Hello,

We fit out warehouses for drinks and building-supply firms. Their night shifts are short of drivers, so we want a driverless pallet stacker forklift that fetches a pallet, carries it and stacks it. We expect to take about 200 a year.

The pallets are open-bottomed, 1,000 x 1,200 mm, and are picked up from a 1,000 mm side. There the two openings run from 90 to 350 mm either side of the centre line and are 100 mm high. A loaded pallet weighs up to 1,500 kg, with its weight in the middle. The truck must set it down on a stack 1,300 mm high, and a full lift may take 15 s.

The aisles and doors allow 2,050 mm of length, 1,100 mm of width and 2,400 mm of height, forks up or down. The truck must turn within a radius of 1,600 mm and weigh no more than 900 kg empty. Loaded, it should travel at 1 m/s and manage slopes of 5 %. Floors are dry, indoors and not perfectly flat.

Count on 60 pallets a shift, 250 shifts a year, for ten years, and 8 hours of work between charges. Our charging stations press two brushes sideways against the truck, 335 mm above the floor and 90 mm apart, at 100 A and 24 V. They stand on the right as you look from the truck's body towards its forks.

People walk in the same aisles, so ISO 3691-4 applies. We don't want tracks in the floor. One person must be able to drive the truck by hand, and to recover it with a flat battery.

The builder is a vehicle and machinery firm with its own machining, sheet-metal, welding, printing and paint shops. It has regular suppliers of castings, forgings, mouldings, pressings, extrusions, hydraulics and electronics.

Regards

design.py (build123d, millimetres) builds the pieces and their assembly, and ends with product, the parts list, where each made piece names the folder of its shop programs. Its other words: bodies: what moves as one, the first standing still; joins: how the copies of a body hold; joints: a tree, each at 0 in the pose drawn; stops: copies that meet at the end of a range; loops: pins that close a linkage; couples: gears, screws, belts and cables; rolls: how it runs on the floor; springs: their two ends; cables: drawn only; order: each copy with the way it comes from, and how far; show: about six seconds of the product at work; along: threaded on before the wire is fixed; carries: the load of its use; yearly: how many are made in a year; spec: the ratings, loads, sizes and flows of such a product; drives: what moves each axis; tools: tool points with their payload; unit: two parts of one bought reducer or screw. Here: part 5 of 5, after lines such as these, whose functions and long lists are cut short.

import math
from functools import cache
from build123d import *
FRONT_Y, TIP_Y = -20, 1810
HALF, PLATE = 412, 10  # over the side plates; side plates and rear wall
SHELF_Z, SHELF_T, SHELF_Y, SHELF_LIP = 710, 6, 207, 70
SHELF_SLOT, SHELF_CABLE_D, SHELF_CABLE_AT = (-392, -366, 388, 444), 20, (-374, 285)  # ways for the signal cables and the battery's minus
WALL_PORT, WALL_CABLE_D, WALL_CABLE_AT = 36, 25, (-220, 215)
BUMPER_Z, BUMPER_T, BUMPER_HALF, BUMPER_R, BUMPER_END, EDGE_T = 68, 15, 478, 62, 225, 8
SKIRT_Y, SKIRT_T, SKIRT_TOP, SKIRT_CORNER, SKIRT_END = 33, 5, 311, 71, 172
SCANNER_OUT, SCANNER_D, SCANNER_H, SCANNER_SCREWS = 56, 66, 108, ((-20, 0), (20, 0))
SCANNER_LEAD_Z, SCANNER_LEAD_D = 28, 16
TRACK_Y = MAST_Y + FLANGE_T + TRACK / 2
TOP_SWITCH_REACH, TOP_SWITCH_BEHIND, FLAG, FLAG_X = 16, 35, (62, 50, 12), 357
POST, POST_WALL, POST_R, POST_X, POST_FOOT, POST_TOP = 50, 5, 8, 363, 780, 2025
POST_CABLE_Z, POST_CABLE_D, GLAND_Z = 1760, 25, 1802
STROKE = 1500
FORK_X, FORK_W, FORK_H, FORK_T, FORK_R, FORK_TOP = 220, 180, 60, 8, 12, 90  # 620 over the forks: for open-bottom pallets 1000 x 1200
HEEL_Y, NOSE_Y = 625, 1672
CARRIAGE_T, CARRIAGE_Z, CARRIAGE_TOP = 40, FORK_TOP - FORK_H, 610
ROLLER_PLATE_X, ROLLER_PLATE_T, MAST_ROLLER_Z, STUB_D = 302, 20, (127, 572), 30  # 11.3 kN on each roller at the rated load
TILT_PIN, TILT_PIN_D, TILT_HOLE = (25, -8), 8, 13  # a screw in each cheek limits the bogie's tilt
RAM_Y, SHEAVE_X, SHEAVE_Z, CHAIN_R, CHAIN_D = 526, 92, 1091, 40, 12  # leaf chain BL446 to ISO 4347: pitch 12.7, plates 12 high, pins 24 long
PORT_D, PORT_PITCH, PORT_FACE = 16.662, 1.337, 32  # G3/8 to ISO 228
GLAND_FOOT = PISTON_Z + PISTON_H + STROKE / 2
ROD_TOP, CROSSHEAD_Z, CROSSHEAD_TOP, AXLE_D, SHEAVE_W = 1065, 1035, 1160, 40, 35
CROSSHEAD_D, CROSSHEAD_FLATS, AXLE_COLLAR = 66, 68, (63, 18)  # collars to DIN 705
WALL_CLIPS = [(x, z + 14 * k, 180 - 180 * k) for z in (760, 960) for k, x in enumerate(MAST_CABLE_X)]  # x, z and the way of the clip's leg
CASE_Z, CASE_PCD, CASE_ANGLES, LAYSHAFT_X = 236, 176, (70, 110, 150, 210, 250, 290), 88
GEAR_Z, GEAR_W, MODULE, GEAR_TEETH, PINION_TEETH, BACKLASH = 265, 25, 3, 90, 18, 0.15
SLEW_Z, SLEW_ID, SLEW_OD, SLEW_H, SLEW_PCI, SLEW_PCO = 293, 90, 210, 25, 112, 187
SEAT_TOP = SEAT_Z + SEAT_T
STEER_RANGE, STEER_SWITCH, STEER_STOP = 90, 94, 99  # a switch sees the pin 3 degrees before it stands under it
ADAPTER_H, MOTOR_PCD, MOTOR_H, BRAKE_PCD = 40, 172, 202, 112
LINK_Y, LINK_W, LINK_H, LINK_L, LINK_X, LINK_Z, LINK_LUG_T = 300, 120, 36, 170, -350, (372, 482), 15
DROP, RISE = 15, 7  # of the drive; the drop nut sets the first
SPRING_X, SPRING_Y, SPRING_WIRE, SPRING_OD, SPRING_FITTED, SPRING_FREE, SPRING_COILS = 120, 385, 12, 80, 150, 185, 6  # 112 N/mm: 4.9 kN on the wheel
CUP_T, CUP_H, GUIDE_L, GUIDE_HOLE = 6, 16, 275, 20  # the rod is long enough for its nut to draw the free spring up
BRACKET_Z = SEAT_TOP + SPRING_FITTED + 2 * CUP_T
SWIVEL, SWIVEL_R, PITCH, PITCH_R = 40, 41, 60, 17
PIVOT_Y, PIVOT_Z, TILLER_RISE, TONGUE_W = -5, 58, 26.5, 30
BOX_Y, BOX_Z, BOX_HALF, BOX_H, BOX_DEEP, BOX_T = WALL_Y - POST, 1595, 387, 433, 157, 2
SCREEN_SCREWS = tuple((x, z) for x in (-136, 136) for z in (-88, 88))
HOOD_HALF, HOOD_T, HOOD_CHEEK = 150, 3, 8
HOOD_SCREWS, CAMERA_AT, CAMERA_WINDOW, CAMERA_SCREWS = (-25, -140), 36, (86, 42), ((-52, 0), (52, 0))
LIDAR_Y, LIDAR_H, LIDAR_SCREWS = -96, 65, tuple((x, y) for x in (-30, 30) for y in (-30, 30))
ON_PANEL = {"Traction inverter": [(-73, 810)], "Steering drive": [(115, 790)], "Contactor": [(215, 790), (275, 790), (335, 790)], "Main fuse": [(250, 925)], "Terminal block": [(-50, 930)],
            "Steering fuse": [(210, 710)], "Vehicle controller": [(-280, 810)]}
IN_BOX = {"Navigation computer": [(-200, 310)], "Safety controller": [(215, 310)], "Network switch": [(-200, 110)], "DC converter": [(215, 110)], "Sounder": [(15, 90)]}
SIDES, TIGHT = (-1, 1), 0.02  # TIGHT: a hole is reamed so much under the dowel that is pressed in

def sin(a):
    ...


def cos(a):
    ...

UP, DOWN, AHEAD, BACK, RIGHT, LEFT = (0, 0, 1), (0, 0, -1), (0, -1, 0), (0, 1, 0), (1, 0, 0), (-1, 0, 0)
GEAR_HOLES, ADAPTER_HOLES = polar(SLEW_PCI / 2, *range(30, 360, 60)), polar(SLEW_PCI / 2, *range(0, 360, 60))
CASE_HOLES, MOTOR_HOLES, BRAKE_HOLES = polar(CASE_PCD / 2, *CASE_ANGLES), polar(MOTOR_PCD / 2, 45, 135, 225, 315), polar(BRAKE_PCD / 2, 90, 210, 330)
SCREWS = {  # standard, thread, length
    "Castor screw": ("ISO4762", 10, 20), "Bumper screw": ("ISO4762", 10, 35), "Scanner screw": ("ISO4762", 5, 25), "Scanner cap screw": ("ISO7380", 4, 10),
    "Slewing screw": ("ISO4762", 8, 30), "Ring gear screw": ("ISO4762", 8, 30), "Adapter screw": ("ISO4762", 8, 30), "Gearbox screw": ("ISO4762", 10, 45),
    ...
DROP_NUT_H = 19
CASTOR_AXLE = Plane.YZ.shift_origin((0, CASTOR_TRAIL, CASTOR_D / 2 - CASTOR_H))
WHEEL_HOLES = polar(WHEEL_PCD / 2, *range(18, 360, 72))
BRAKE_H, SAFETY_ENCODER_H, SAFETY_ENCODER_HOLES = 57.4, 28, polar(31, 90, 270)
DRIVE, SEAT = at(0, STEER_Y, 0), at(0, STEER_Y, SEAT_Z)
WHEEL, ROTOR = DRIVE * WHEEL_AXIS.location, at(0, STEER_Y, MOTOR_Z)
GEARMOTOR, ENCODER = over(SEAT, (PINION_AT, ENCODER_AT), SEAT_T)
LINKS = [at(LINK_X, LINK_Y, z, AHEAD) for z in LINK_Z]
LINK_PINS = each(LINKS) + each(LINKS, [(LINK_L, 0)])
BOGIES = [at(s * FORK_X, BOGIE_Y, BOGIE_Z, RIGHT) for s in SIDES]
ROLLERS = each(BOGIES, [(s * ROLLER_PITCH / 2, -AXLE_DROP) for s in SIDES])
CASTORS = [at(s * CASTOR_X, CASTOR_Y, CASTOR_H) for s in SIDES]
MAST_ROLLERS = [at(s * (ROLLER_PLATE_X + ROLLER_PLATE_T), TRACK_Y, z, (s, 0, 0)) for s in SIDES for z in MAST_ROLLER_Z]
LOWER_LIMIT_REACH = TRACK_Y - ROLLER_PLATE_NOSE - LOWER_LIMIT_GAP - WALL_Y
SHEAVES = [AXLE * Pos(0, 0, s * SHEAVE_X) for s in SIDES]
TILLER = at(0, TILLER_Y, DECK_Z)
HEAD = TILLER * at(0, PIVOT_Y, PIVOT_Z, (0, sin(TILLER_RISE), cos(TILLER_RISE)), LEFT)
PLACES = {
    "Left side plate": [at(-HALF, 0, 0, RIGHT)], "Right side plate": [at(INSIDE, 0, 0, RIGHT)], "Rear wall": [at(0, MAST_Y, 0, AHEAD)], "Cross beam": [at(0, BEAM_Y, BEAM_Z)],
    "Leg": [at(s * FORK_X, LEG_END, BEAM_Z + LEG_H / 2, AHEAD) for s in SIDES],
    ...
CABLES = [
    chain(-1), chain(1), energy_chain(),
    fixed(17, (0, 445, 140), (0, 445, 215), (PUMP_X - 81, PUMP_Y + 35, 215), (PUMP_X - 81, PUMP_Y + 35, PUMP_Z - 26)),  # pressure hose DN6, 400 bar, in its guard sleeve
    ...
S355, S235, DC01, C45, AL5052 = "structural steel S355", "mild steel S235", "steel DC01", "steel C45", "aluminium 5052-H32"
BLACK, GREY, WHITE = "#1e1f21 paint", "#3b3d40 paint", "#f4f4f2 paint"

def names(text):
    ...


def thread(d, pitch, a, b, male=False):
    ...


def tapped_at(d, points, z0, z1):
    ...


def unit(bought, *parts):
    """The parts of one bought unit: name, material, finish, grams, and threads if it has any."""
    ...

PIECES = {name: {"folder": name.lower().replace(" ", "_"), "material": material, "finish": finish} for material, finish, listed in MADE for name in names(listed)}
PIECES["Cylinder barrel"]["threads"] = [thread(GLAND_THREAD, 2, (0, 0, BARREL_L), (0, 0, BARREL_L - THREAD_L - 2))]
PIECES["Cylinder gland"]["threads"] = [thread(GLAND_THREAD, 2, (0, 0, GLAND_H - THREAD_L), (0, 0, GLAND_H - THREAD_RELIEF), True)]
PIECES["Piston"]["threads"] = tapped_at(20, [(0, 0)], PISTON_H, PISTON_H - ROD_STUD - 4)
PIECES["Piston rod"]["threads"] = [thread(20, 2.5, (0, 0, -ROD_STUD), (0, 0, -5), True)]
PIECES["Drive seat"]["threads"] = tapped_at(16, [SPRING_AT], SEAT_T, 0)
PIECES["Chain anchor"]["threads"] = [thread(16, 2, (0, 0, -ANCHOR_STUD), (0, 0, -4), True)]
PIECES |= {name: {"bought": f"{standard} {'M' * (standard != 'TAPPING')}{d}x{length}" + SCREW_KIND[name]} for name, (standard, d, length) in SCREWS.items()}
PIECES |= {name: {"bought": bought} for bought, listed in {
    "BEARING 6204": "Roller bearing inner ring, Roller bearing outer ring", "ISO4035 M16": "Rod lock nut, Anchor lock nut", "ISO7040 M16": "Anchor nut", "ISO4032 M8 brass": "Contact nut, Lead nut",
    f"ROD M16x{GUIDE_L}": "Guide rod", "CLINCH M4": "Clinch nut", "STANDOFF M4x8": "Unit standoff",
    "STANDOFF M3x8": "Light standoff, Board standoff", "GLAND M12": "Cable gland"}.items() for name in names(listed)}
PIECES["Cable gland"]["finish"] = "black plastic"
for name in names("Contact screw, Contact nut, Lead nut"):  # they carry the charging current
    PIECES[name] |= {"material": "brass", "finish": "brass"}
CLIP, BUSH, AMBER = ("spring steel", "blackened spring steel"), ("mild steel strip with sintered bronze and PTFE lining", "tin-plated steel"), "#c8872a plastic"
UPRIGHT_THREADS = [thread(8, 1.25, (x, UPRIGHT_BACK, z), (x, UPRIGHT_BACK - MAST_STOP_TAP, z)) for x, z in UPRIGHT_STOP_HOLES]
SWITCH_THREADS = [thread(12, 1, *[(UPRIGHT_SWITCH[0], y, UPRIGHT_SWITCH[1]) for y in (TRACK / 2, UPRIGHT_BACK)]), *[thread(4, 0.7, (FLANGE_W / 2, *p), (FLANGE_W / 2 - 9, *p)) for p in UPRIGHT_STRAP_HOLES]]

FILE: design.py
for one in (
    unit("shaft circlip DIN 471 20 x 1.2, groove 19 x 1.3", ("Bogie circlip", *CLIP, 1.3), ("Link circlip", *CLIP, 1.3)),
    unit("shaft circlip DIN 471 25 x 1.2, groove 23.9 x 1.3", ("Tiller circlip", *CLIP, 1.8)),
    unit("shaft circlip DIN 471 40 x 1.75, groove 37.5 x 1.85", ("Sheave circlip", *CLIP, 6)),
    unit("shaft circlip DIN 471 5 x 0.6, groove 4.8 x 0.7", ("Anchor circlip", *CLIP, 0.1)),
    unit("headed anchor pin 5.05 x 31 for leaf chain BL446, hardened, grooved for a circlip", ("Anchor pin", "hardened steel, 50 HRC", "ground steel", 5.7)),
    *[unit(f"hardened dowel pin {d} m6 x {length}, steel, ISO 8734", (name, "hardened steel, 60 HRC", "ground steel", grams))
      for name, d, length, grams in (("Steering stop pin", 12, 40, 35), ("Swivel stop pin", 6, 20, 4.4), ("Pitch pin", 12, 90, 80), ("Pitch stop pin", 8, 80, 32))],
    unit("cable clip for 9 mm cable, band 12 wide, rubber-lined steel, M5", ("P-clip", "zinc steel", "zinc steel", 6)),
    unit("cable clip for 6 mm cable, band 12 wide, rubber-lined steel, M5", ("Mast clip", "zinc steel", "zinc steel", 4.5)),
    unit("cable clip for 4 mm cable, band 12 wide, rubber-lined steel, M5", ("Lead clip", "zinc steel", "zinc steel", 4)),
    unit("push-in cable bush for a 6 mm bore", ("Conduit bush", "PA6", "black plastic", 0.2)),
    unit("end bracket with strain-relief comb for energy chain 20 x 10, R48", ("Energy chain bracket", "PA6-GF30", "black plastic", 6)),
    unit("bare ring terminal 25 mm2, M8", ("Charging lug", "copper", "tin", 6.6)),
    unit("flanged lock nut M16, DIN 6926", ("Drop nut", "steel", "zinc steel", 45, tapped_at(16, [(0, 0)], 0, DROP_NUT_H))),
    unit("shaft collar 40 x 63 x 18, DIN 705 A", ("Axle collar", "steel", "blackened steel", 250, [thread(10, 1.5, (AXLE_COLLAR[0] / 2, 0, 0), (AXLE_D / 2, 0, 0))])),
    unit("friction lining washer 50 x 71 x 2", ("Friction washer", "phenolic friction lining", "black linings", 7)),
    # The uprights come from the profile's stockist sawn to length and tapped, and are coated with the chassis
    unit("hot-rolled mast profile I 99 x 65, S450, 2000 long, left", ("Left upright", "structural steel S450", BLACK, 39900, UPRIGHT_THREADS)),
    unit("hot-rolled mast profile I 99 x 65, S450, 2000 long, right", ("Right upright", "structural steel S450", BLACK, 39900, UPRIGHT_THREADS + SWITCH_THREADS)),
    unit("shim ring 20 x 28 x 2, steel, DIN 988", ("Roller shim", "steel", "steel", 4.7)),
    unit("shim ring 25 x 35 x 1, steel, DIN 988", ("Tiller shim", "steel", "steel", 3.7)),
    unit("large washer ISO 7093 M12 x 37", ("Mast roller washer", "steel", "zinc steel", 22)),
    unit("large washer ISO 7093 M8 x 24", ("Contact washer", "steel", "zinc steel", 6)),
    *[unit(f"rubber grommet for a {d} mm hole, {panel} mm panel", (name, "rubber", "black rubber", grams))
      for name, d, panel, grams in (("Post grommet", POST_CABLE_D, BOX_T + POST_WALL, 2), ("Wall grommet", WALL_CABLE_D, PLATE, 2.5), ("Skirt grommet", SCANNER_LEAD_D, SKIRT_T, 1),
                                     ("Shelf grommet", SHELF_CABLE_D, SHELF_T, 1.5))],
    unit("wave spring washer 25 x 35 x 0.4, for 25 mm shaft, 2.5 high free, 60 N at 1.2", ("Wave washer", "spring steel", "bright steel", 1.4)),
    unit("flanged composite bush 20 x 23 x 16.5, flange 30", ("Link bush", *BUSH, 16)),
    unit("flanged composite bush 25 x 28 x 16.5, flange 35", ("Tiller bush", *BUSH, 19)),
    unit("wrapped composite bush 40 x 44 x 30", ("Sheave bush", *BUSH, 59)),
    unit("wrapped composite bush 40 x 44 x 40", ("Gland bush", *BUSH, 79)),
    unit("hydraulic seal 50 x 60 x 7, symmetric polyurethane u-cup for rod or piston, 400 bar", ("Piston seal", "polyurethane 93 shore a", "blue", 5.8)),
    unit("split piston guide ring 60 x 55 x 9.7", ("Piston guide ring", "PTFE", "#7a4a2a plastic", 9)),
    unit("rod wiper seal 40 x 50 x 7/10, metal-cased", ("Rod wiper", "rubber NBR", "black rubber", 12)),
    unit("polyurethane spring buffer 44 x 16, push fit on M16", ("Bump stop", "polyurethane rubber", "#b5402a rubber", 180)),
    unit("rubber buffer mount 50 x 20 M10, stud (cut to 9 mm) and tapped hole", ("Pump mount foot", "zinc steel", "zinc steel", 35, [thread(10, 1.5, (0, 0, 0), (0, 0, -9), True)]),
         ("Pump mount rubber", "rubber, 55 shore a", "black", 36), ("Pump mount head", "zinc steel", "zinc steel", 34, tapped_at(10, [(0, 0)], 20, 10))),
    unit("polyurethane load roller 80 x 70, seats 47, 800 kg", ("Roller hub", "steel", "steel", 720), ("Roller tread", "polyurethane", AMBER, 180)),
    unit("heavy swivel castor, top plate 135 x 110, 125 x 50 polyurethane, 500 kg", ("Castor plate", "steel", "zinc steel", 1350), ("Castor fork", "steel", "zinc steel", 1300), ("Castor wheel", "cast iron and polyurethane", AMBER, 1900)),
    unit("combined roller bearing 70.1 x 23 with side roller, 12.4 kN on its track", ("Mast roller stub", "bearing steel", "steel", 430, tapped_at(12, [(0, 0)], -19.5, 8)), ("Mast roller", "bearing steel", "ground steel", 420)),
    unit("bolted crossed roller bearing 90 x 210 x 25, static 76.8 kN", ("Slewing outer ring", "bearing steel", "ground steel", 3041),
         ("Slewing inner ring", "bearing steel", "ground steel", 1859, tapped_at(8, GEAR_HOLES + ADAPTER_HOLES, SLEW_H, 0))),
    unit("upright helical and spiral bevel wheel gearbox 30:1, 500 N m, oil bath", ("Gearbox housing", "cast iron", "#4a4f55 paint", 12500), ("Gearbox input", "steel", "steel", 220), ("Gearbox layshaft", "steel", "steel", 2200),
         ("Gearbox output", "steel", "steel", 2900, tapped_at(10, WHEEL_HOLES, 20, 38)), ("Gearbox main bearing", "bearing steel", "ground steel", 330), ("Gearbox tail bearing", "bearing steel", "ground steel", 160)),
    unit("polyurethane drive wheel 230 x 75, 5 holes on 80, 1200 kg", ("Drive wheel hub", "cast iron", "#4a4f55 paint", 5600), ("Drive wheel tread", "polyurethane", AMBER, 1250)),
    unit("AC traction motor 24 V 1.6 kW, 6.6 N m at 2300 rpm, peak 16 N m, 3750 rpm, with encoder", ("Traction motor", "steel and aluminium", "aluminium", 11500, tapped_at(6, BRAKE_HOLES, MOTOR_H, MOTOR_H - 16)),
         ("Traction rotor", "steel", "steel", 5500)),
    unit("spring-applied brake 14 N m, 24 V, bore 20, 128 x 57.4, flange, with latching hand release and its switch", ("Brake body", S235, "zinc steel", 3200, tapped_at(4, SAFETY_ENCODER_HOLES, BRAKE_H, BRAKE_H - 9)),
         ("Brake disc", "steel hub, aluminium disc with linings", "black linings", 255), ("Brake release lever", "steel", "zinc steel", 150)),
    unit("hollow-shaft safety encoder 50 mm, keyed bore 12, sine and cosine, PL d, 24 V", ("Safety encoder", "aluminium", "aluminium", 150), ("Safety encoder hub", "stainless steel 304", "steel", 40)),
    unit("servo gear motor 24 V 400 W with encoder, planetary gearbox 40:1, 45 N m, 75 rpm", ("Steering gearmotor", "steel and aluminium", "#26282b paint", 4400), ("Gearmotor shaft", "steel", "steel", 450)),
    unit("absolute multi-turn safety encoder 58 mm, CANopen Safety, PL d, 24 V", ("Steering encoder", "aluminium", "aluminium", 330), ("Encoder shaft", "stainless steel 304", "steel", 50)),
    *[unit("inductive proximity switch M12 x 1, flush, 4 mm range, 24 V", (name, "brass", "nickel", 35, [thread(12, 1, (0, 0, 0), (0, 0, -reach), True)]))
      for name, reach in (("Steering switch", 23), ("Top limit switch", TOP_SWITCH_REACH))],
    unit("photoelectric pallet sensor M18 x 1, 24 V", ("Heel sensor", "brass", "nickel", 60, [thread(18, 1, (0, 0, 0), (0, 0, 1 - CARRIAGE_T), True)])),
    unit("inductive safety switch M18 x 1, 8 mm range, two tested outputs, PL d, 24 V", ("Lower limit sensor", "brass", "nickel", 70, [thread(18, 1, (0, 0, 0), (0, 0, -LOWER_LIMIT_REACH), True)])),
    unit("photoelectric sensor 24 V, 52 x 28 x 25", ("Fork tip sensor", "ABS", "#d5d7d9 plastic", 55)),
    unit("hydraulic power unit 24 V 3 kW, 9.8 l/min, 175 bar, 4.5 l tank, with check and relief valves, a normally closed holding valve in series with the proportional lowering valve, and a spring-return push-button hand lowering valve past both, throttled to 4 l/min",
         ("Power unit", "steel and aluminium", "#4a4f55 paint", 20100)),
    unit("hose-burst valve with banjo and sealing rings, G3/8, 350 bar", ("Burst valve", "steel", "zinc steel", 210, [thread(PORT_D, PORT_PITCH, (0, 0, 0), (0, 0, -11), True)])),
    unit("draw-wire safety encoder 2000 mm, absolute, two channels, CANopen Safety, PL d, 24 V", ("Draw-wire encoder", "aluminium", "aluminium", 750)),
    unit("lithium iron phosphate battery 25.6 V 280 Ah with BMS protection, wake-up input, thermistor and lifting eyes", ("Battery", "steel", "#27476e paint", 60000)),
    unit("AC motor controller 24 V 250 A, CANopen, with brake output and safe torque off", ("Traction inverter", "aluminium", "#26282b plastic", 2200)),
    unit("servo drive 24 V 50 A peak, CANopen", ("Steering drive", "aluminium", "#26282b paint", 650)),
    unit("DC contactor 24 V coil, 250 A", ("Contactor", "PA6-GF30", "black plastic", 430)),
    unit("fuse holder with 300 A fuse and 15 A tap", ("Main fuse", "PA6-GF30", "#8a1f1a plastic", 180)),
    unit("fuse holder with 40 A fuse", ("Steering fuse", "PA6-GF30", "#8a1f1a plastic", 35)),
    unit("rotary battery isolator switch 48 V 300 A, lockable, behind-panel", ("Battery isolator", "PA6-GF30", "red plastic", 230)),
    unit("charging socket 48 V 160 A, two touch-proof poles and two pilots, behind-panel", ("Charging socket", "PA6-GF30", "black plastic", 260)),
    unit("harness terminal block, 22 keyed sockets with their plugs, and spring terminals", ("Terminal block", "PA6", "grey plastic", 620)),
    unit("vehicle controller 24 V, CANopen, 12 inputs, 6 coil outputs of 3 A in two separately fed groups", ("Vehicle controller", "aluminium", "#26282b paint", 550)),
    unit("fanless navigation computer 24 V 45 W", ("Navigation computer", "aluminium", "aluminium", 1700)),
    unit("two-channel safety controller 24 V, PL d, CANopen Safety, 32 inputs, 4 force-guided relay outputs of 3 A", ("Safety controller", "PC", "#e6c619 plastic", 450)),
    unit("Ethernet switch with Wi-Fi radio and a PoE port, 24 V, connector for an outside antenna", ("Network switch", "steel", "#3c5a80 paint", 330)),
    unit("stick-on antenna 2.4 and 5 GHz, 60 x 16, on foam tape", ("Antenna", "ABS", "black plastic", 3)),
    unit("isolated DC converter 24 V to 24 V, 200 W", ("DC converter", "aluminium", "aluminium", 480)),
    unit("sensor junction box, 5 sockets M12, 24 V", ("Junction box", "PA6", "black plastic", 140)),
    unit("sounder 24 V 2 W", ("Sounder", "ABS", "black plastic", 45)),
    unit("3D pallet camera, Ethernet with PoE", ("Pallet camera", "aluminium", "black paint", 170)),
    unit("3D obstacle camera 24 V, 0.2 to 5 m, Ethernet", ("Vision camera", "aluminium", "black plastic", 190, tapped_at(4, CAMERA_SCREWS, -HOOD_T, -HOOD_T - 10))),
    unit("safety laser scanner 270 degrees, 24 V 4 W", ("Safety scanner", "aluminium", "#1e1f21 paint", 330, tapped_at(5, SCANNER_SCREWS, 0, 14)), ("Scanner window", "PC", "#101012 plastic", 70)),
    unit("navigation lidar 360 degrees, 24 V 7 W", ("Navigation lidar", "aluminium", "#1e1f21 paint", 190, tapped_at(4, LIDAR_SCREWS, 0, 10)), ("Lidar window", "PC", "#101012 plastic", 80)),
    unit("safety contact edge 15 x 8, self-adhesive, cut to length", ("Contact edge", "rubber EPDM", "black rubber", 170)),
    unit("touchscreen panel 10.1 inch, 24 V 12 W", ("Touchscreen", "ABS", "#2a2b2e plastic", 1100, tapped_at(4, SCREEN_SCREWS, 0, 6.5)), ("Screen glass", "glass", "#5b9bd8 plastic", 170),
         ("Screen tape", "foam", "black foam", 1)),
    unit("emergency stop button 22 mm, low 32 mm mushroom head, twist release, 2 NC", ("Stop button body", "pa6", "#e0a422 plastic", 14, [thread(22, 1.5, (0, 0, -13), (0, 0, -0.5), True)]), ("Stop button head", "pa6", "red plastic", 9),
         ("Stop button contacts", "pa6", "grey plastic", 28), ("Stop button nut", "pa6", "grey plastic", 4, [thread(22, 1.5, (0, 0, 0), (0, 0, 6))])),
    unit("key selector switch 22 mm, 3 positions, stay-put, 1 NO of 24 V 10 A and two-channel mode contacts", ("Key switch body", "zinc", "chrome", 12, [thread(22, 1.5, (0, 0, -16), (0, 0, -2), True)]), ("Key", "nickel silver", "nickel", 24),
         ("Key switch nut", "pa6", "grey plastic", 2.5, [thread(22, 1.5, (0, 0, 0), (0, 0, 5))]), ("Key switch contacts", "pa6", "grey plastic", 31)),
    unit("reset push button 22 mm with raised bezel, momentary, 24 V", ("Reset button", "stainless steel 304", "stainless steel", 34, [thread(22, 1, (0, 0, 0), (0, 0, -16), True)]),
         ("Reset button nut", "nickel brass", "nickel", 5, [thread(22, 1, (0, 0, 0), (0, 0, 3))])),
    unit("hollow-shaft magnetic angle sensor, bore 25, 24 V", ("Angle sensor", "PA6-GF30", "black plastic", 40), ("Angle magnet", "steel", "steel", 16)),
    unit("tiller head with loop handles, thumb throttles on CAN, and hard-wired two-channel belly button and enable switch, 24 V", ("Tiller head", "PA6-GF30", "#1e1f21 plastic", 1700), ("Belly pad", "PA6", "#e5242b plastic", 90), ("Thumb throttle", "PA6", "#1486c8 plastic", 35)),
):
    PIECES |= one
PIECES["Wave washer"]["flexible"] = True


# ---- Bodies and joints
def copies(listed, *numbers):
    """The copies of these pieces: all, or those with these numbers."""
    return [f"{name}-{k}" for name in names(listed) for k in numbers or range(1, len(PLACES[name]) + 1)]


def hinge(name, on, moves, place, **more):
    return {"name": name, "type": "hinge", "on": on, "moves": moves, "at": list(place.position), "axis": list(Plane(place).z_dir), **more}


SIDE_NAMES = ("left", "right")
ROLLER_NAMES = [f"{side} {end} roller" for side in SIDE_NAMES for end in ("front", "rear")]
MAST_ROLLER_NAMES = [f"{side} {end} mast roller" for side in SIDE_NAMES for end in ("lower", "upper")]
CLIPS_ON_WALL = range(1, len(WALL_CLIPS) + 1)
CLIPS_ON_CARRIAGE, CLIP_SCREWS_ON_CARRIAGE = (range(CLIPS_ON_WALL.stop, len(PLACES[name]) + 1) for name in ("Mast clip", "Mast clip screw"))
BODIES = {
    "chassis": ["Rear wall-1"],
    "lower link": copies("Suspension link", 1) + copies("Link bush", 1, 2, 5, 6), "upper link": copies("Suspension link", 2) + copies("Link bush", 3, 4, 7, 8),
    "drive seat": copies("Drive seat, Seat cheek, Suspension spring, Guide rod, Rod lock nut, Bump stop, Drop nut, Slewing outer ring, Slewing screw, Steering switch, Steering gearmotor, Gearmotor screw, Steering encoder, Encoder screw")
    + copies("Spring cup", 2) + copies("Steering stop pin", 2, 3) + copies("Link pin", 3, 4) + copies("Link circlip", 5, 6, 7, 8),
    "drive unit": copies("Slewing inner ring, Ring gear, Ring gear screw, Gearbox housing, Gearbox main bearing, Gearbox tail bearing, Gearbox screw, Motor adapter, Adapter screw, Traction motor, Motor screw, Brake body, Brake release lever, Brake screw")
    + copies("Safety encoder, Safety encoder screw") + copies("Steering stop pin", 1),
    "steering pinion": copies("Gearmotor shaft, Steering pinion, Pinion set screw"), "encoder pinion": copies("Encoder shaft, Encoder pinion, Encoder set screw"),
    "drive wheel": copies("Gearbox output, Drive wheel hub, Drive wheel tread, Wheel screw"), "layshaft": copies("Gearbox layshaft"), "traction rotor": copies("Traction rotor, Gearbox input, Brake disc, Safety encoder hub"),
    "carriage": copies("Carriage plate, Roller plate, Chain lug, Top lug, Limit flag, Fork, Fork tip, Fork stiffener, Mast roller stub, Mast roller washer, Mast roller screw, Fork tip sensor, Tip sensor screw, Heel sensor, Pallet camera, Pallet camera screw, Junction box, Junction screw")
    + copies("Inner stiffener, Fork conduit, Conduit bush, Carriage tab, Lead clip") + copies("Mast clip", *CLIPS_ON_CARRIAGE) + copies("Mast clip screw", *CLIP_SCREWS_ON_CARRIAGE) + copies("Energy chain bracket", 2)
    + copies("Chain anchor, Anchor lock nut, Anchor nut, Anchor pin, Anchor circlip, Energy chain screw", 3, 4),
    "ram": copies("Piston rod, Piston, Piston seal, Piston guide ring, Crosshead, Crosshead screw, Sheave axle, Sheave circlip, Axle collar, Collar set screw"),
    "tiller turret": copies("Tiller turret, Tiller spindle, Turret screw, Swivel stop pin, Wave washer, Tiller shim, Tiller circlip, Angle magnet, Pitch pin, Pitch stop pin"),
    "tiller head": copies("Tiller head, Belly pad, Thumb throttle"),
}
LINK_SWING = [math.degrees(math.asin(travel / LINK_L)) for travel in (-DROP, RISE)]
BOGIE_TILT = math.degrees((TILT_HOLE - TILT_PIN_D) / 2 / math.hypot(*TILT_PIN))

JOINTS = [
    hinge("suspension", "chassis", "lower link", LINKS[0], range=LINK_SWING), hinge("seat pivot", "lower link", "drive seat", LINK_PINS[2]), hinge("upper link", "chassis", "upper link", LINKS[1]),
    hinge("steering", "drive seat", "drive unit", DRIVE * Pos(0, 0, SLEW_Z + SLEW_H / 2), range=[-STEER_RANGE, STEER_RANGE]),
    hinge("steering pinion", "drive seat", "steering pinion", GEARMOTOR), hinge("encoder pinion", "drive seat", "encoder pinion", ENCODER),
    hinge("traction", "drive unit", "drive wheel", WHEEL), hinge("layshaft", "drive unit", "layshaft", DRIVE * Pos(LAYSHAFT_X, 0, CASE_Z)), hinge("traction rotor", "drive unit", "traction rotor", ROTOR),
    {"name": "lift", "type": "slide", "on": "chassis", "moves": "carriage", "at": [0, TRACK_Y, sum(MAST_ROLLER_Z) / 2], "axis": list(UP), "range": [0, STROKE]},
    {"name": "ram", "type": "slide", "on": "chassis", "moves": "ram", "at": [0, RAM_Y, GLAND_FOOT], "axis": list(UP), "range": [0, STROKE / 2]},
    hinge("tiller swivel", "chassis", "tiller turret", TILLER, range=[-SWIVEL, SWIVEL], holds_by=["Wave washer-1", "Tiller bush-2"]),
    hinge("tiller pitch", "tiller turret", "tiller head", HEAD * Plane.YZ.location, range=[0, PITCH], holds_by="hand"),
]
for k, side in enumerate(SIDE_NAMES):
    BODIES[f"{side} bogie"] = copies("Rocker, Roller axle", 2 * k + 1, 2 * k + 2) + copies("Roller shim, Roller bearing inner ring", *range(4 * k + 1, 4 * k + 5))
    BODIES[f"{side} castor"], BODIES[f"{side} castor wheel"] = copies("Castor fork", k + 1), copies("Castor wheel", k + 1)
    BODIES[f"{side} sheave"] = copies("Sheave, Sheave bush", k + 1)
    JOINTS += [hinge(f"{side} bogie", "chassis", f"{side} bogie", BOGIES[k], range=[-BOGIE_TILT, BOGIE_TILT]), hinge(f"{side} castor", "chassis", f"{side} castor", CASTORS[k]),
               hinge(f"{side} castor wheel", f"{side} castor", f"{side} castor wheel", CASTORS[k] * CASTOR_AXLE.location), hinge(f"{side} sheave", "ram", f"{side} sheave", SHEAVES[k])]
for k, (roller, mast_roller) in enumerate(zip(ROLLER_NAMES, MAST_ROLLER_NAMES)):
    BODIES[roller] = copies("Roller hub, Roller tread", k + 1) + copies("Roller bearing outer ring", 2 * k + 1, 2 * k + 2)
    BODIES[mast_roller] = copies("Mast roller", k + 1)
    JOINTS += [hinge(roller, f"{SIDE_NAMES[k // 2]} bogie", roller, ROLLERS[k]), hinge(mast_roller, "carriage", mast_roller, MAST_ROLLERS[k] * Pos(0, 0, 20))]


def joined(kind, *pairs):
    """Each pair is "Copy-1: Other-1, Other-2"; a piece's name alone stands for all its copies."""
    every = lambda listed: [c for name in names(listed) for c in ([name] if name[-1].isdigit() else copies(name))]
    return [[a, b, kind] for pair in pairs for a in every(pair.split(": ")[0]) for b in every(pair.split(": ")[1])]


def paired(kind, one, other, each=1):
    """Each copy of one with its own copies of other."""
    return [[f"{one}-{k // each + 1}", f"{other}-{k + 1}", kind] for k in range(len(PLACES[other]))]


JOINS = [
    # MAG fillet and butt welds; TIG on the aluminium hood, and TIG tacks on the conduits
    *paired("weld", "Leg", "Leg cheek", 2), *[join for name in names("Fork stiffener, Inner stiffener, Fork tip, Fork conduit") for join in paired("weld", "Fork", name)],
    *paired("weld", "Inner stiffener", "Fork conduit"),
    *joined("weld", "Cross beam-1: Leg, Left upright, Right upright, Rear wall", "Left upright, Right upright: Rear wall, Mast tie", "Link lug: Castor deck-1, Battery shelf",
            "Rear wall-1: Left side plate, Right side plate, Anchor plate, Wall tab, Castor deck, Spring bracket, Battery shelf", "Spring bracket-1: Spring cup-1",
            "Left side plate-1: Castor deck-1, Link lug, Battery shelf, Panel tab-1, Foot bar-1, Deck rail-1", "Right side plate-1: Castor deck-2, Battery shelf, Panel tab-2, Foot bar-2, Deck rail-2",
            "Drive seat-1: Seat cheek", "Carriage plate-1: Roller plate, Chain lug, Top lug, Carriage tab, Limit flag, Fork, Fork stiffener, Inner stiffener", "Cylinder base-1: Cylinder barrel",
            "Bumper-1: Skirt, Scanner guard", "Skirt-1: Cover tab", "Front cover-1: Cover lug", "Hood-1: Hood cheek"),
    *paired("press", "Roller hub", "Roller bearing outer ring", 2), *paired("press", "Roller axle", "Roller bearing inner ring", 2), *paired("press", "Sheave", "Sheave bush"), *paired("press", "Fork conduit", "Conduit bush", 2),
    *joined("press", "Guide rod-1: Bump stop"),  # pushed on over the thread, and drawn as it is stretched
    *joined("press", "Rocker-1, Rocker-2: Roller axle-1, Roller axle-2", "Rocker-3, Rocker-4: Roller axle-3, Roller axle-4",
            "Suspension link-1: Link bush-1, Link bush-2, Link bush-5, Link bush-6", "Suspension link-2: Link bush-3, Link bush-4, Link bush-7, Link bush-8",
            "Ring gear-1: Steering stop pin-1", "Drive seat-1: Steering stop pin-2, Steering stop pin-3", "Cylinder gland-1: Gland bush, Rod wiper", "Tiller housing-1: Tiller bush",
            "Tiller turret-1: Swivel stop pin, Pitch pin, Pitch stop pin", "Box body-1: Light standoff, Board standoff, Unit standoff, Clinch nut"),
    *paired("snap", "Bogie pin", "Bogie circlip", 2), *paired("snap", "Link pin", "Link circlip", 2), *paired("snap", "Anchor pin", "Anchor circlip"),
    *joined("snap", "Sheave axle-1: Sheave circlip", "Tiller spindle-1: Tiller circlip", "Piston-1: Piston seal, Piston guide ring", "Rear wall-1: Wall grommet", "Skirt-1: Skirt grommet",
            "Battery shelf-1: Shelf grommet", "Left post-1: Post grommet-1", "Right post-1: Post grommet-2"),
    *joined("glue", "Bumper-1: Contact edge", "Screen tape-1: Touchscreen, Screen glass", "Left end cap-1: Antenna",
            "Tiller housing-1: Friction washer", "Tiller spindle-1: Angle magnet", "Front cover-1: Tiller collar", "Left end cap-1: Light strip-1", "Right end cap-1: Light strip-2"),
]


# ---- Order of assembly
def put(listed, way=None, travel=60, *numbers, **more):
    """One step for these copies together."""
    return [{"put": copies(listed, *numbers), **({"from": list(way), "travel": travel} if way else {}), **more}]


def along(listed, travel=40, *numbers):
    """Each copy goes in down its own axis (up it, if travel is negative); those that face alike share a step."""
    steps = {}
    for copy in copies(listed, *numbers):
        name, k = copy.rsplit("-", 1)
        way = Plane(PLACES[name][int(k) - 1]).z_dir * math.copysign(1, travel)
        steps.setdefault(tuple(round(v, 6) + 0.0 for v in way), []).append(copy)
    return [{"put": some, "from": list(way), "travel": abs(travel)} for way, some in steps.items()]


def screw(listed, *numbers):
    return [step for name in names(listed) for step in along(name, SCREWS[name][2] + 3, *numbers)]


def group(name, steps, way=None, travel=60, **more):
    return [{"group": name, "steps": steps}, {"put": ["@" + name], **({"from": list(way), "travel": travel} if way else {}), **more}]


def bogie(k):
    steps = put("Rocker", None, 0, 2 * k)
    for n in (2 * k - 1, 2 * k):
        rings = "Roller bearing inner ring, Roller bearing outer ring"
        steps += group(ROLLER_NAMES[n - 1], put("Roller hub, Roller tread", None, 0, n) + along(rings, 20, 2 * n - 1, 2 * n) + put("Roller axle", RIGHT, 100, n) + along("Roller shim", 20, 2 * n - 1, 2 * n), LEFT, 30)
    return group(f"{SIDE_NAMES[k - 1]} bogie", steps + put("Rocker", LEFT, 30, 2 * k - 1), UP, 90)


def anchors(*numbers):
    return [step for k in numbers for step in group(f"anchor {k}", put("Chain anchor", None, 0, k) + put("Anchor pin", LEFT, 35, k) + put("Anchor circlip", RIGHT, 10, k) + put("Anchor lock nut", DOWN, 70, k), UP, 60) + put("Anchor nut", DOWN, 35, k)]


def stop_button(k):
    return along("Stop button body, Stop button head", 20, k) + along("Stop button nut", 20, k) + along("Stop button contacts", -20, k)


CHASSIS_ORDER = [
    *put("Cross beam"), *put("Left upright, Right upright", UP), *put("Leg", BACK), *put("Leg cheek", UP), *put("Mast tie", AHEAD), *put("Rear wall", AHEAD), *put("Anchor plate", UP), *put("Wall tab", BACK),
    *put("Left side plate", LEFT), *put("Right side plate", RIGHT), *put("Castor deck", AHEAD, 220), *put("Foot bar", AHEAD, 130), *put("Link lug", RIGHT, 90),
    *group("spring bracket", put("Spring bracket") + put("Spring cup", DOWN, 20, 1), AHEAD, 300), *put("Battery shelf", AHEAD, 280), *put("Panel tab", AHEAD), *put("Deck rail", UP),
    *along("Wall grommet", 20), *put("Shelf grommet", path=[[0, 0, 20], [0, -150, 0]]), *bogie(1), *bogie(2), *put("Bogie pin", RIGHT, 160), *along("Bogie circlip", 10), *screw("Tilt stop screw"),
    *put("Castor plate, Castor fork, Castor wheel", DOWN, 170), *screw("Castor screw"),
    *group("charging block", put("Charging block") + put("Charging contact", RIGHT, 20) + screw("Contact screw") + along("Contact bush", 45) + along("Contact washer", 30) + along("Contact nut", 30), RIGHT, 50), *screw("Charging screw"),
    *along("Charging lug", 20), *along("Lead nut", 20), *put("Charging socket", path=[[130, 0, 0], [0, -300, 0]]), *put("Socket screw", path=[[110, 0, 0], [0, -300, 0]]),
]
DRIVE_ORDER = [
    *group("drive", [
        *put("Drive seat"), *put("Seat cheek", UP), *put("Steering stop pin", DOWN, 45, 2, 3), *put("Slewing outer ring, Slewing inner ring", DOWN, 40), *screw("Slewing screw"),
        *group("ring gear", put("Ring gear") + put("Steering stop pin", UP, 30, 1), DOWN, 40), *screw("Ring gear screw"), *put("Motor adapter", UP, 40), *screw("Adapter screw"), *put("Steering switch", UP, 30),
        *put("Steering encoder, Encoder shaft", UP, 80), *screw("Encoder screw"), *put("Encoder pinion", DOWN, 45), *screw("Encoder set screw"),
        *put("Steering gearmotor, Gearmotor shaft", UP, 80), *screw("Gearmotor screw"), *put("Steering pinion", DOWN, 50), *screw("Pinion set screw"),
        *put("Gearbox housing, Gearbox input, Gearbox layshaft, Gearbox output, Gearbox main bearing, Gearbox tail bearing", DOWN, 50), *screw("Gearbox screw"),
        *put("Drive wheel hub, Drive wheel tread", LEFT, 160), *screw("Wheel screw"),
        *put("Guide rod", UP, 25), *put("Spring cup", UP, 265, 2), *put("Rod lock nut", UP, 255), *put("Bump stop", UP, 245), *put("Suspension spring", UP, 265)], path=[[0, 0, -112], [0, -480, 0]]),
    *put("Drop nut", path=[[0, 0, 62], [0, -450, 0]]),  # drawn down, it takes the spring's load while the links are pinned
    *[step for k, name in enumerate(("lower link", "upper link")) for step in group(name, put("Suspension link", None, 0, k + 1) + along("Link bush", 20, 2 * k + 1, 2 * k + 2, 2 * k + 5, 2 * k + 6), path=[[0, 0, 180 - 110 * k], [52, 0, 0], [0, -260, 0]])],
    *put("Link pin", AHEAD, 170), *along("Link circlip", 10, 1, 3, 5, 7), *put("Link circlip", None, 0, 2, 6, path=[[0, 10, 0], [0, 0, 230], [45, 0, 0], [0, -450, 0]]),
    *put("Link circlip", None, 0, 4, 8, path=[[0, 10, 0], [0, 0, 120], [45, 0, 0], [0, -450, 0]]), *put("Battery isolator", path=[[130, 0, 0], [0, -300, 0]]), *put("Isolator screw", path=[[110, 0, 0], [0, -300, 0]]),
    *[step for pair, aside in (((1, 2), 40), ((3, 4), -40)) for step in put("Pump mount foot, Pump mount rubber, Pump mount head", None, 0, *pair, path=[[0, -15, 0], [aside, 0, 0], [0, -440, 0]])],
    *put("Power unit", path=[[0, 0, -28], [0, -380, 0]]), *screw("Pump screw"),
    # Motor and brake go on in the truck, by the shelf's bay; the brake comes off again under the battery, with only the front cover taken away
    *put("Traction motor, Traction rotor", path=[[0, 0, 100], [0, -400, 0]]), *screw("Motor screw"), *put("Brake body, Brake disc, Brake release lever", path=[[0, 0, 80], [0, -400, 0]]), *screw("Brake screw"),
    *put("Safety encoder, Safety encoder hub", path=[[0, 0, 25], [0, -400, 0]]), *screw("Safety encoder screw"),
]
LIFT_ORDER = [
    *put("Draw-wire encoder", UP), *screw("Draw-wire screw"), *along("Lower limit sensor", 25),
    *put("Top limit switch", path=[[0, -18, 0], [40, 0, 0]]), *along("Sensor strap"), *screw("Strap screw"),
    *group("cylinder", [
        *put("Cylinder barrel"), *put("Cylinder base", DOWN, 20),
        *group("ram", put("Piston") + put("Piston seal", DOWN, 25) + put("Piston guide ring", UP, 35) + put("Piston rod", UP, 35), UP, 880),
        *group("gland", put("Cylinder gland") + put("Gland bush", UP, 55) + put("Rod wiper", UP, 15), UP, 135)], UP, 880),
    *screw("Cylinder screw"), *along("Burst valve", 80), *along("Mast clip", 15, *CLIPS_ON_WALL), *screw("Mast clip screw", *CLIPS_ON_WALL),
    *along("Energy chain bracket", 15, 1), *screw("Energy chain screw", 1, 2), *anchors(1, 2),
    *group("carriage", [
        *put("Carriage plate"), *put("Roller plate", AHEAD), *put("Chain lug", AHEAD), *put("Top lug", AHEAD), *put("Carriage tab", AHEAD), *put("Limit flag", AHEAD),
        *[step for k in (1, 2) for step in group(f"{SIDE_NAMES[k - 1]} fork", put("Fork", None, 0, k) + put("Fork stiffener, Inner stiffener", DOWN, 60, k) + put("Fork tip", BACK, 30, k), BACK)],
        *put("Fork conduit", DOWN, 60), *put("Conduit bush", AHEAD, 35, 1, 3), *put("Conduit bush", None, 0, 2, 4, path=[[0, 9, 0], [0, 0, -60]]),
        *along("Mast roller stub, Mast roller", 25), *along("Mast roller washer", 10), *screw("Mast roller screw"), *along("Fork tip sensor", 60), *screw("Tip sensor screw"),
        *along("Heel sensor", 45), *along("Pallet camera", 45), *screw("Pallet camera screw"), *along("Junction box"), *screw("Junction screw"),
        *along("Mast clip", 15, *CLIPS_ON_CARRIAGE), *along("Lead clip", 15), *screw("Mast clip screw", *CLIP_SCREWS_ON_CARRIAGE),
        *along("Energy chain bracket", 15, 2), *screw("Energy chain screw", 3, 4), *anchors(3, 4)], UP, 2070),
    *along("Mast stop", 20), *screw("Mast stop screw"),
    *group("crosshead", put("Crosshead") + put("Sheave axle", RIGHT, 150) + put("Axle collar", LEFT, 85, 1) + put("Axle collar", RIGHT, 85, 2) + screw("Collar set screw")
           + put("Sheave circlip", LEFT, 45, 1) + put("Sheave circlip", RIGHT, 45, 4)
           + [step for k, way in ((1, LEFT), (2, RIGHT)) for step in group(f"{SIDE_NAMES[k - 1]} sheave", put("Sheave", None, 0, k) + put("Sheave bush", way, 35, k), way, 45)] + along("Sheave circlip", 10, 2, 3), UP, 45),
    *screw("Crosshead screw"),
]
BODY_ORDER = [
    *put("Left post", UP, 300), *put("Right post", UP, 300), *screw("Post screw"), *along("Cable gland", 12),
    *group("controller plate", put("Controller plate") + put(", ".join(ON_PANEL), AHEAD, 20) + screw("Panel unit screw") + along("P-clip", 20) + screw("Clip screw"), AHEAD), *screw("Panel screw"),
    *put("Battery", path=[[0, 0, 340], [0, -420, 0]]), *screw("Battery screw"),
    *group("bumper", [*put("Bumper"), *put("Skirt", UP), *put("Scanner guard", UP), *put("Cover tab", BACK, 20), *along("Skirt grommet", 15), *put("Contact edge", AHEAD, 260), *put("Safety scanner, Scanner window", UP), *screw("Scanner screw"),
                      *put("Scanner cap", UP, 140), *screw("Scanner cap screw")], AHEAD, 260), *screw("Bumper screw"),
    *group("deck", [
        *put("Deck"), *group("tiller housing", put("Tiller housing") + along("Tiller bush", 20) + along("Friction washer", 10), UP), *screw("Disc screw"),
        *group("turret", put("Tiller turret") + put("Swivel stop pin", DOWN, 20) + put("Tiller spindle", DOWN, 15) + screw("Turret screw"), UP, 85),
        *put("Wave washer", DOWN, 20), *put("Tiller shim", DOWN, 20), *put("Tiller circlip", DOWN, 20), *put("Angle sensor, Angle magnet", DOWN, 25), *screw("Angle sensor screw"),
        *put("Tiller head, Belly pad, Thumb throttle", (0, -cos(TILLER_RISE), sin(TILLER_RISE)), 90), *put("Pitch pin, Pitch stop pin", RIGHT, 95), *stop_button(1),
        *along("Key switch body, Key", 25), *along("Key switch nut", 20), *along("Key switch contacts", -20)], path=[[0, 0, 75], [0, -300, 0]]),
    *screw("Deck screw"),
    *group("control box", [
        *put("Box body"), *along("Light standoff, Board standoff, Unit standoff", -12), *along("Clinch nut", 8), *along("Light board", 15), *screw("Light board screw"),
        *group("left end cap", put("Left end cap") + put("Light strip", RIGHT, 25, 1) + put("Antenna", RIGHT, 25) + stop_button(2), LEFT, 40),
        *group("right end cap", put("Right end cap") + put("Light strip", LEFT, 25, 2) + stop_button(3) + along("Reset button", 35) + along("Reset button nut", 35), RIGHT, 40),
        *put("End cap screw", None, 0, 1, 2, 3, 4, path=[[45, 0, 0], [0, -200, 0]]), *put("End cap screw", None, 0, 5, 6, 7, 8, path=[[-45, 0, 0], [0, -200, 0]]),
        *put(", ".join(IN_BOX), AHEAD, 170), *screw("Box unit screw"), *put("Signal board", AHEAD, 170), *screw("Signal board screw")], AHEAD),
    *screw("Box screw"), *put("Post grommet", None, 0, 1, path=[[0, -15, 0], [30, 0, 0], [0, -170, 0]]), *put("Post grommet", None, 0, 2, path=[[0, -15, 0], [-30, 0, 0], [0, -170, 0]]),
    *group("box cover", put("Box cover") + put("Touchscreen, Screen tape, Screen glass", AHEAD, 50) + screw("Screen screw"), AHEAD, 170), *screw("Box cover screw"),
    *group("lid", [*put("Box lid"), *group("hood", put("Hood") + put("Hood cheek", LEFT, 20, 1) + put("Hood cheek", RIGHT, 20, 2) + put("Vision camera", None, path=[[0, 8, 8], [0, 0, 30], [0, 120, 0], [0, 0, -90]]) + screw("Camera screw")
                                           + put("Navigation lidar, Lidar window", UP, 20) + screw("Lidar screw"), UP, 90), *screw("Hood screw")], UP, 110), *screw("Lid screw"),
    *group("front cover", put("Front cover") + put("Cover lug", DOWN, 20) + put("Tiller collar", UP, 30), AHEAD, 300), *screw("Front cover screw, Cover pin screw"),
]

product = {
    "name": "Autonomous pallet stacker forklift (AGV robot), 1500 kg",
    "yearly": 200,
    "pieces": PIECES,
    "bodies": BODIES,
    "joins": JOINS,
    "joints": JOINTS,
    "loops": [{"between": ["upper link", "drive seat"], "at": list(LINK_PINS[3].position), "axis": list(AHEAD)}],
    "stops": [
        {"joint": "suspension", "at": LINK_SWING[0], "between": ["Drop nut-1", "Spring bracket-1"]}, {"joint": "suspension", "at": LINK_SWING[1], "between": ["Bump stop-1", "Spring cup-1"]},
        {"joint": "lift", "at": STROKE, "between": ["Limit flag-1", "Mast stop-1"]},
        *[{"joint": f"{side} bogie", "at": s * BOGIE_TILT, "between": [f"Rocker-{2 * k + 1}", f"Tilt stop screw-{2 * k + 1}"]} for k, side in enumerate(SIDE_NAMES) for s in SIDES],
        {"joint": "ram", "at": 0, "between": ["Piston-1", "Cylinder base-1"]}, {"joint": "ram", "at": STROKE / 2, "between": ["Piston-1", "Cylinder gland-1"]},
        *[{"joint": "tiller swivel", "at": s * SWIVEL, "between": ["Swivel stop pin-1", "Tiller housing-1"]} for s in SIDES],
        *[{"joint": "tiller pitch", "at": angle, "between": ["Tiller head-1", "Pitch stop pin-1"]} for angle in (0, PITCH)],
    ],
    "couples": [
        {"follows": "steering pinion", "drive": "steering", "ratio": -GEAR_TEETH / PINION_TEETH, "between": ["Steering pinion-1", "Ring gear-1"]},
        {"follows": "encoder pinion", "drive": "steering", "ratio": -GEAR_TEETH / PINION_TEETH, "between": ["Encoder pinion-1", "Ring gear-1"]},
        {"follows": "layshaft", "drive": "traction", "ratio": 6, "between": ["Gearbox layshaft-1", "Gearbox output-1"], "unit": True},
        {"follows": "traction rotor", "drive": "layshaft", "ratio": -5, "between": ["Gearbox input-1", "Gearbox layshaft-1"], "unit": True},
        {"follows": "ram", "drive": "lift", "ratio": 0.5, "cable": True},  # it is the ram that drives the carriage, through the chains; written from the forks' side
    ],
    "springs": [{"copy": "Suspension spring-1", "from": ["drive seat", [SPRING_X, SPRING_Y, SEAT_TOP + CUP_T]], "to": ["chassis", [SPRING_X, SPRING_Y, BRACKET_Z - CUP_T]]}],
    "rolls": {"along": list(AHEAD), "driven_by": "traction",
              "wheels": [["traction", "Drive wheel tread-1"], *zip(ROLLER_NAMES, copies("Roller tread")), *zip([f"{side} castor wheel" for side in SIDE_NAMES], copies("Castor wheel"))]},
    "drives": [
        {"joint": "traction", "by": ["Traction motor-1", "Traction rotor-1"], "rated": 180, "peak": 430, "speed": 748, "brake": True},  # 6.6 N m x 30 x 0.92; 1.5 m/s empty; for floors that slope 5 % at most
        {"joint": "steering", "by": ["Steering gearmotor-1", "Gearmotor shaft-1"], "rated": 200, "peak": 400, "speed": 60},  # 45 N m (90 at peak) x 5 x 0.9
        {"joint": "lift", "by": ["Cylinder barrel-1", "Piston rod-1"], "rated": 18100, "peak": 21100, "speed": 115, "brake": True},  # bore 60 at 150 and 175 bar, halved by the chains, less 15 % of friction; the brake is the check valve
    ],
    "tools": [{"on": "Fork-2", "at": [0, HEEL_Y + 600, FORK_TOP], "payload_kg": 1500}],
    "carries": [{"on": copies("Fork"), "newtons": 14715}],
    "cables": CABLES,
    "order": CHASSIS_ORDER + LIFT_ORDER + DRIVE_ORDER + BODY_ORDER,
    "show": [
        {"move": {"traction": -300}, "seconds": 1.2},
        {"move": {"lift": STROKE}, "seconds": 1.8},
        {"move": {"lift": 150}, "seconds": 1.2},
        {"move": {"traction": 0}, "seconds": 1.0},
        {"move": {"steering": 70, "tiller swivel": 35, "tiller pitch": 30}, "seconds": 0.8},
        {"move": {"steering": 0, "tiller swivel": 0, "tiller pitch": 0, "lift": 0}, "seconds": 0.8},
    ],
    "spec": {"size": [TIP_Y - FRONT_Y, 2 * (BUMPER_HALF + EDGE_T), 2160], "grams": 800000, "volts": 25.6, "watts": 600, "run_hours": 8, "loads": [{"in": "Cylinder barrel-1", "bar": 175}]},
}
